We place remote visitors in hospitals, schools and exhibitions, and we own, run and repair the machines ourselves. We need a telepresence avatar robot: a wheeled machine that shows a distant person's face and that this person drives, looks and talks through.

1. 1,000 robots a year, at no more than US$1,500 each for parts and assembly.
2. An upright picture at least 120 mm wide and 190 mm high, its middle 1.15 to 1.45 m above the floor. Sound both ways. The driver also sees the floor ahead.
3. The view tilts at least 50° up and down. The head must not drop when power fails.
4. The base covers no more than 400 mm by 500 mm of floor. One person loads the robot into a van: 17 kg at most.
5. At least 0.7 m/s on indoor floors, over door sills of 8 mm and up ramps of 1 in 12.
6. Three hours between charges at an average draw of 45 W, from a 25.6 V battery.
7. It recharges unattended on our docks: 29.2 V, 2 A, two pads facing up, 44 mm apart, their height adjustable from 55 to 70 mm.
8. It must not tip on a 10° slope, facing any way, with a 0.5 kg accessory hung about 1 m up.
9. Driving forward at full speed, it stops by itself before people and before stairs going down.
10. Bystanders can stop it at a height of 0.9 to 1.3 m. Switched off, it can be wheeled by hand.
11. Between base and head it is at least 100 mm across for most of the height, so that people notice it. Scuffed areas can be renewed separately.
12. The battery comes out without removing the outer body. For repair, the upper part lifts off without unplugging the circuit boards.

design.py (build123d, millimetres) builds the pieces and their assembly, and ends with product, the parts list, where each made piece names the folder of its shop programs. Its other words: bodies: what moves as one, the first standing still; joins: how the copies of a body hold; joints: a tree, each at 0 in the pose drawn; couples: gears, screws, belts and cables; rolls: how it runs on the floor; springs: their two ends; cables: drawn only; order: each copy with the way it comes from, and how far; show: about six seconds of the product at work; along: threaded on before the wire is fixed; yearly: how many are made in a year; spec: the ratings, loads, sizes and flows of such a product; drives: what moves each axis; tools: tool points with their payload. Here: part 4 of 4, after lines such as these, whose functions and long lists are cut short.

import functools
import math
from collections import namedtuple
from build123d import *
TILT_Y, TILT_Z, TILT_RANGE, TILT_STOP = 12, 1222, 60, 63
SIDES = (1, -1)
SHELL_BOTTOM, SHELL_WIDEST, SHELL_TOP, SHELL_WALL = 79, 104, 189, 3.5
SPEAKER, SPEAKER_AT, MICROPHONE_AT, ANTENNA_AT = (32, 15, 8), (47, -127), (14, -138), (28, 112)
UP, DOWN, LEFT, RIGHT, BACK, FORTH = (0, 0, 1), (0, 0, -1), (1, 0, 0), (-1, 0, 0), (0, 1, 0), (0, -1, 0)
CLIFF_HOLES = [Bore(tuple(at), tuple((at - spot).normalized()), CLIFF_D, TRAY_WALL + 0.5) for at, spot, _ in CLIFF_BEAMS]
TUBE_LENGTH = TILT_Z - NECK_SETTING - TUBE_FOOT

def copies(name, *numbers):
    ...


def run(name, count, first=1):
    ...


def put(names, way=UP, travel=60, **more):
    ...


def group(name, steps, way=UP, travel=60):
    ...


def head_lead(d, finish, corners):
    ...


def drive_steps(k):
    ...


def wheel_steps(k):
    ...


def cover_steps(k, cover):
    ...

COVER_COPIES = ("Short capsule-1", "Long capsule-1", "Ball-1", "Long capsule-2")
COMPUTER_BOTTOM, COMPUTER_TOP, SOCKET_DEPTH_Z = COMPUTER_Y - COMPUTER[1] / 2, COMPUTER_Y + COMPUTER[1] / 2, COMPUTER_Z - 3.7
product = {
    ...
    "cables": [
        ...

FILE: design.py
        *(head_lead(1.2, "grey rubber", [(s * ANTENNA_AT[0], ANTENNA_AT[1] - 3, -30.8), (s * ANTENNA_AT[0], 100, -30.8), (s * ANTENNA_AT[0], 88, SOCKET_DEPTH_Z),
                                         (s * ANTENNA_AT[0], COMPUTER_TOP, SOCKET_DEPTH_Z)]) for s in SIDES)],
    "order": [
        put(["Chassis pan-1"]),
        *group("socket", [put(["Pole socket-1"]), put(run("Socket dowel", 2), DOWN), put(["Mast socket-1"], LEFT)]), put(run("Socket screw", 4), DOWN), put(["Mast plug-1"], LEFT),
        put(run("Board spacer", 4)), put(["Power board-1"], UP, 120), put(run("Board screw", 4)),
        *drive_steps(0), *drive_steps(1), put(run("Block screw", 8)),
        put(run("Board spacer", 4, 5)), put(["Motor board-1"]), put(run("Board screw", 4, 5)),
        *group("strap", [put(["Battery strap-1"]), put(["Battery pad-1"], DOWN, 90)], UP, 90), put(run("Strap screw", 2)),
        *group("tray", [put(["Undertray-1"]), *(put(copies("Cliff sensor", k), tuple(-Vector(b.along))) for k, b in enumerate(CLIFF_HOLES, 1)),
                        put(run("Charge contact", 2), DOWN), put(run("Contact nut", 2)),
                        *group("window", [put(["Nose window-1"]), put(run("Range sensor", 2), BACK)], FORTH)], DOWN, 80), put(run("Tray screw", 4), DOWN),
        put(run("Caster washer", 2), DOWN), put(["Tail plate-1"], DOWN), *(put([f"Caster {part}-{k}" for part in ("stem", "body", "wheel")], DOWN) for k in (1, 2)), put(run("Caster nut", 2)),
        put(["Pole tube-1"], UP, 100), put(["Socket pin-1"], LEFT), put(run("Socket pinch screw", 2), LEFT), put(["Crown washer-1"], UP, TUBE_LENGTH),
        *group("shell", [put(["Base shell-1"]), put(run("Rivet nut", 6), DOWN), put(["Power switch-1", "Release switch-1"], BACK), put(run("Switch nut", 2), FORTH, 40)], UP, TILT_Z - SHELL_BOTTOM + 20),
        put(run("Shell screw", 6), DOWN), *wheel_steps(0), *wheel_steps(1),
        *(step for k, cover in enumerate(COVER_COPIES) for step in cover_steps(k, cover)), put(["Ring-5"], UP, 160),
        *group("neck", [
            put(["Servo support-1"]), put(run("Frame dowel", 2)), put(["Tilt bearing outer-1", "Tilt bearing inner-1"], RIGHT), put(["Drive hub-1"], RIGHT),
            *group("servo", [put(["Servo case-1", "Servo output-1"]), put(["Coupler-1"], LEFT), put(["Coupler washer-1"], LEFT), put(["Coupler screw-1"], LEFT)], RIGHT),
            put(run("Servo screw", 4), LEFT),
            *group("lug", [put(["Head lug-1"]), put(["Wave washer-1"], LEFT), put(["Shroud-1"], RIGHT), put(run("Shroud screw", 2), RIGHT)], LEFT),
            *group("idler", [put(["Idler support-1"]), put(run("Frame dowel", 2, 3)), put(["Tilt bearing outer-2", "Tilt bearing inner-2"], LEFT), put(["Stop pin-1"], LEFT), put(["Stop buffer-1"], RIGHT),
                             *group("hub", [put(["Cable hub-1"]), put(["Cable bush-1"], LEFT), put(["Balance spring-1"], RIGHT)], LEFT),  # pressed in with an anvil under the inner ring
                             put(["Friction washer-1"], RIGHT)],
                   LEFT),  # with the lug on its upper stop, where the spring is all but slack
            put(["Coupler set screw-1", "Hub set screw-1"], DOWN),
            put(["Neck frame-1"]), put(run("Frame screw", 4, 4)), *group("clamp", [put(["Neck clamp-1"]), put(run("Frame dowel", 2, 5))], DOWN), put(run("Frame screw", 3)), put(["Grommet-1"]),
            {"put": ["Inner neck cover-1"], "path": [(0, 0, -4), (0, -200, 0)]}]),
        put(["Clamp pin-1"], BACK), put(run("Clamp pinch screw", 2), BACK),
        *group("neck cover", [put(["Outer neck cover-1"]), put(["Stop switch-1"], BACK), put(["Switch nut-3"], FORTH, 30)], BACK, 200), put(run("Upper neck screw", 2) + run("Lower neck screw", 2), BACK),
        *group("head back", [
            put(["Head back-1"]), put(run("Antenna", 2), FORTH), put(["USB socket-1"], FORTH),
            {"group": "carrier", "steps": [put(["Head carrier-1"]), put(run("Standoff", 4), FORTH), put(["Floor camera-1"], DOWN), put(run("Floor camera screw", 2)),
                                           put(["Thermal pad-1"], BACK), put(["Computer-1"], BACK), put(run("Computer screw", 4), BACK), put(["Heat spreader-1"], BACK)]},
            {"put": ["@carrier"], "path": [(0, 0, 6), (0, -60, 0)]},
            put(run("Carrier screw", 4), FORTH)], FORTH),
        put(run("Lug screw", 2), FORTH),  # the trunk is now plugged in through the carrier's window, and so are the face's leads, which have 80 of slack
        *group("face", [put(["Bezel-1"]), put(["Glass tape-1"], FORTH), put(["Cover glass-1"], FORTH), put(["Grille-1"], FORTH), put(["Display gasket-1"], BACK), put(["Display-1"], BACK), put(["Display cushion-1"], BACK),
                        put(["Call key-1"], BACK), put(run("Microphone boot", 2), BACK), put(run("Speaker", 2), BACK),
                        *group("chin", [put(["Chin board-1"]), put(["Touch spring-1"], FORTH)], BACK), put(["Front camera-1"], BACK), put(run("Small screw", 4), BACK)], FORTH),
        put(run("Case screw", 6), BACK),
        put(["Battery-1"], DOWN, 130), put(["Main fuse-1"], DOWN), put(["Battery tray-1"], DOWN), put(run("Hatch screw", 4), DOWN)],
    "show": [
        {"move": {"tilt": 55}, "seconds": 1},
        {"move": {"roll": 600, "tilt": 10}, "seconds": 1.5},
        {"move": {"tilt": -45}, "seconds": 1}, {"light": True, "seconds": 0.4},
        {"move": {"tilt": 20}, "seconds": 1.1}, {"move": {"tilt": 0}, "seconds": 0.4},
        {"move": {"roll": 0}, "seconds": 2.4}],
    "spec": {"grams": 15000, "size": [353, 425, 1433], "volts": 25.6, "watts": 45, "run_hours": 3},
}
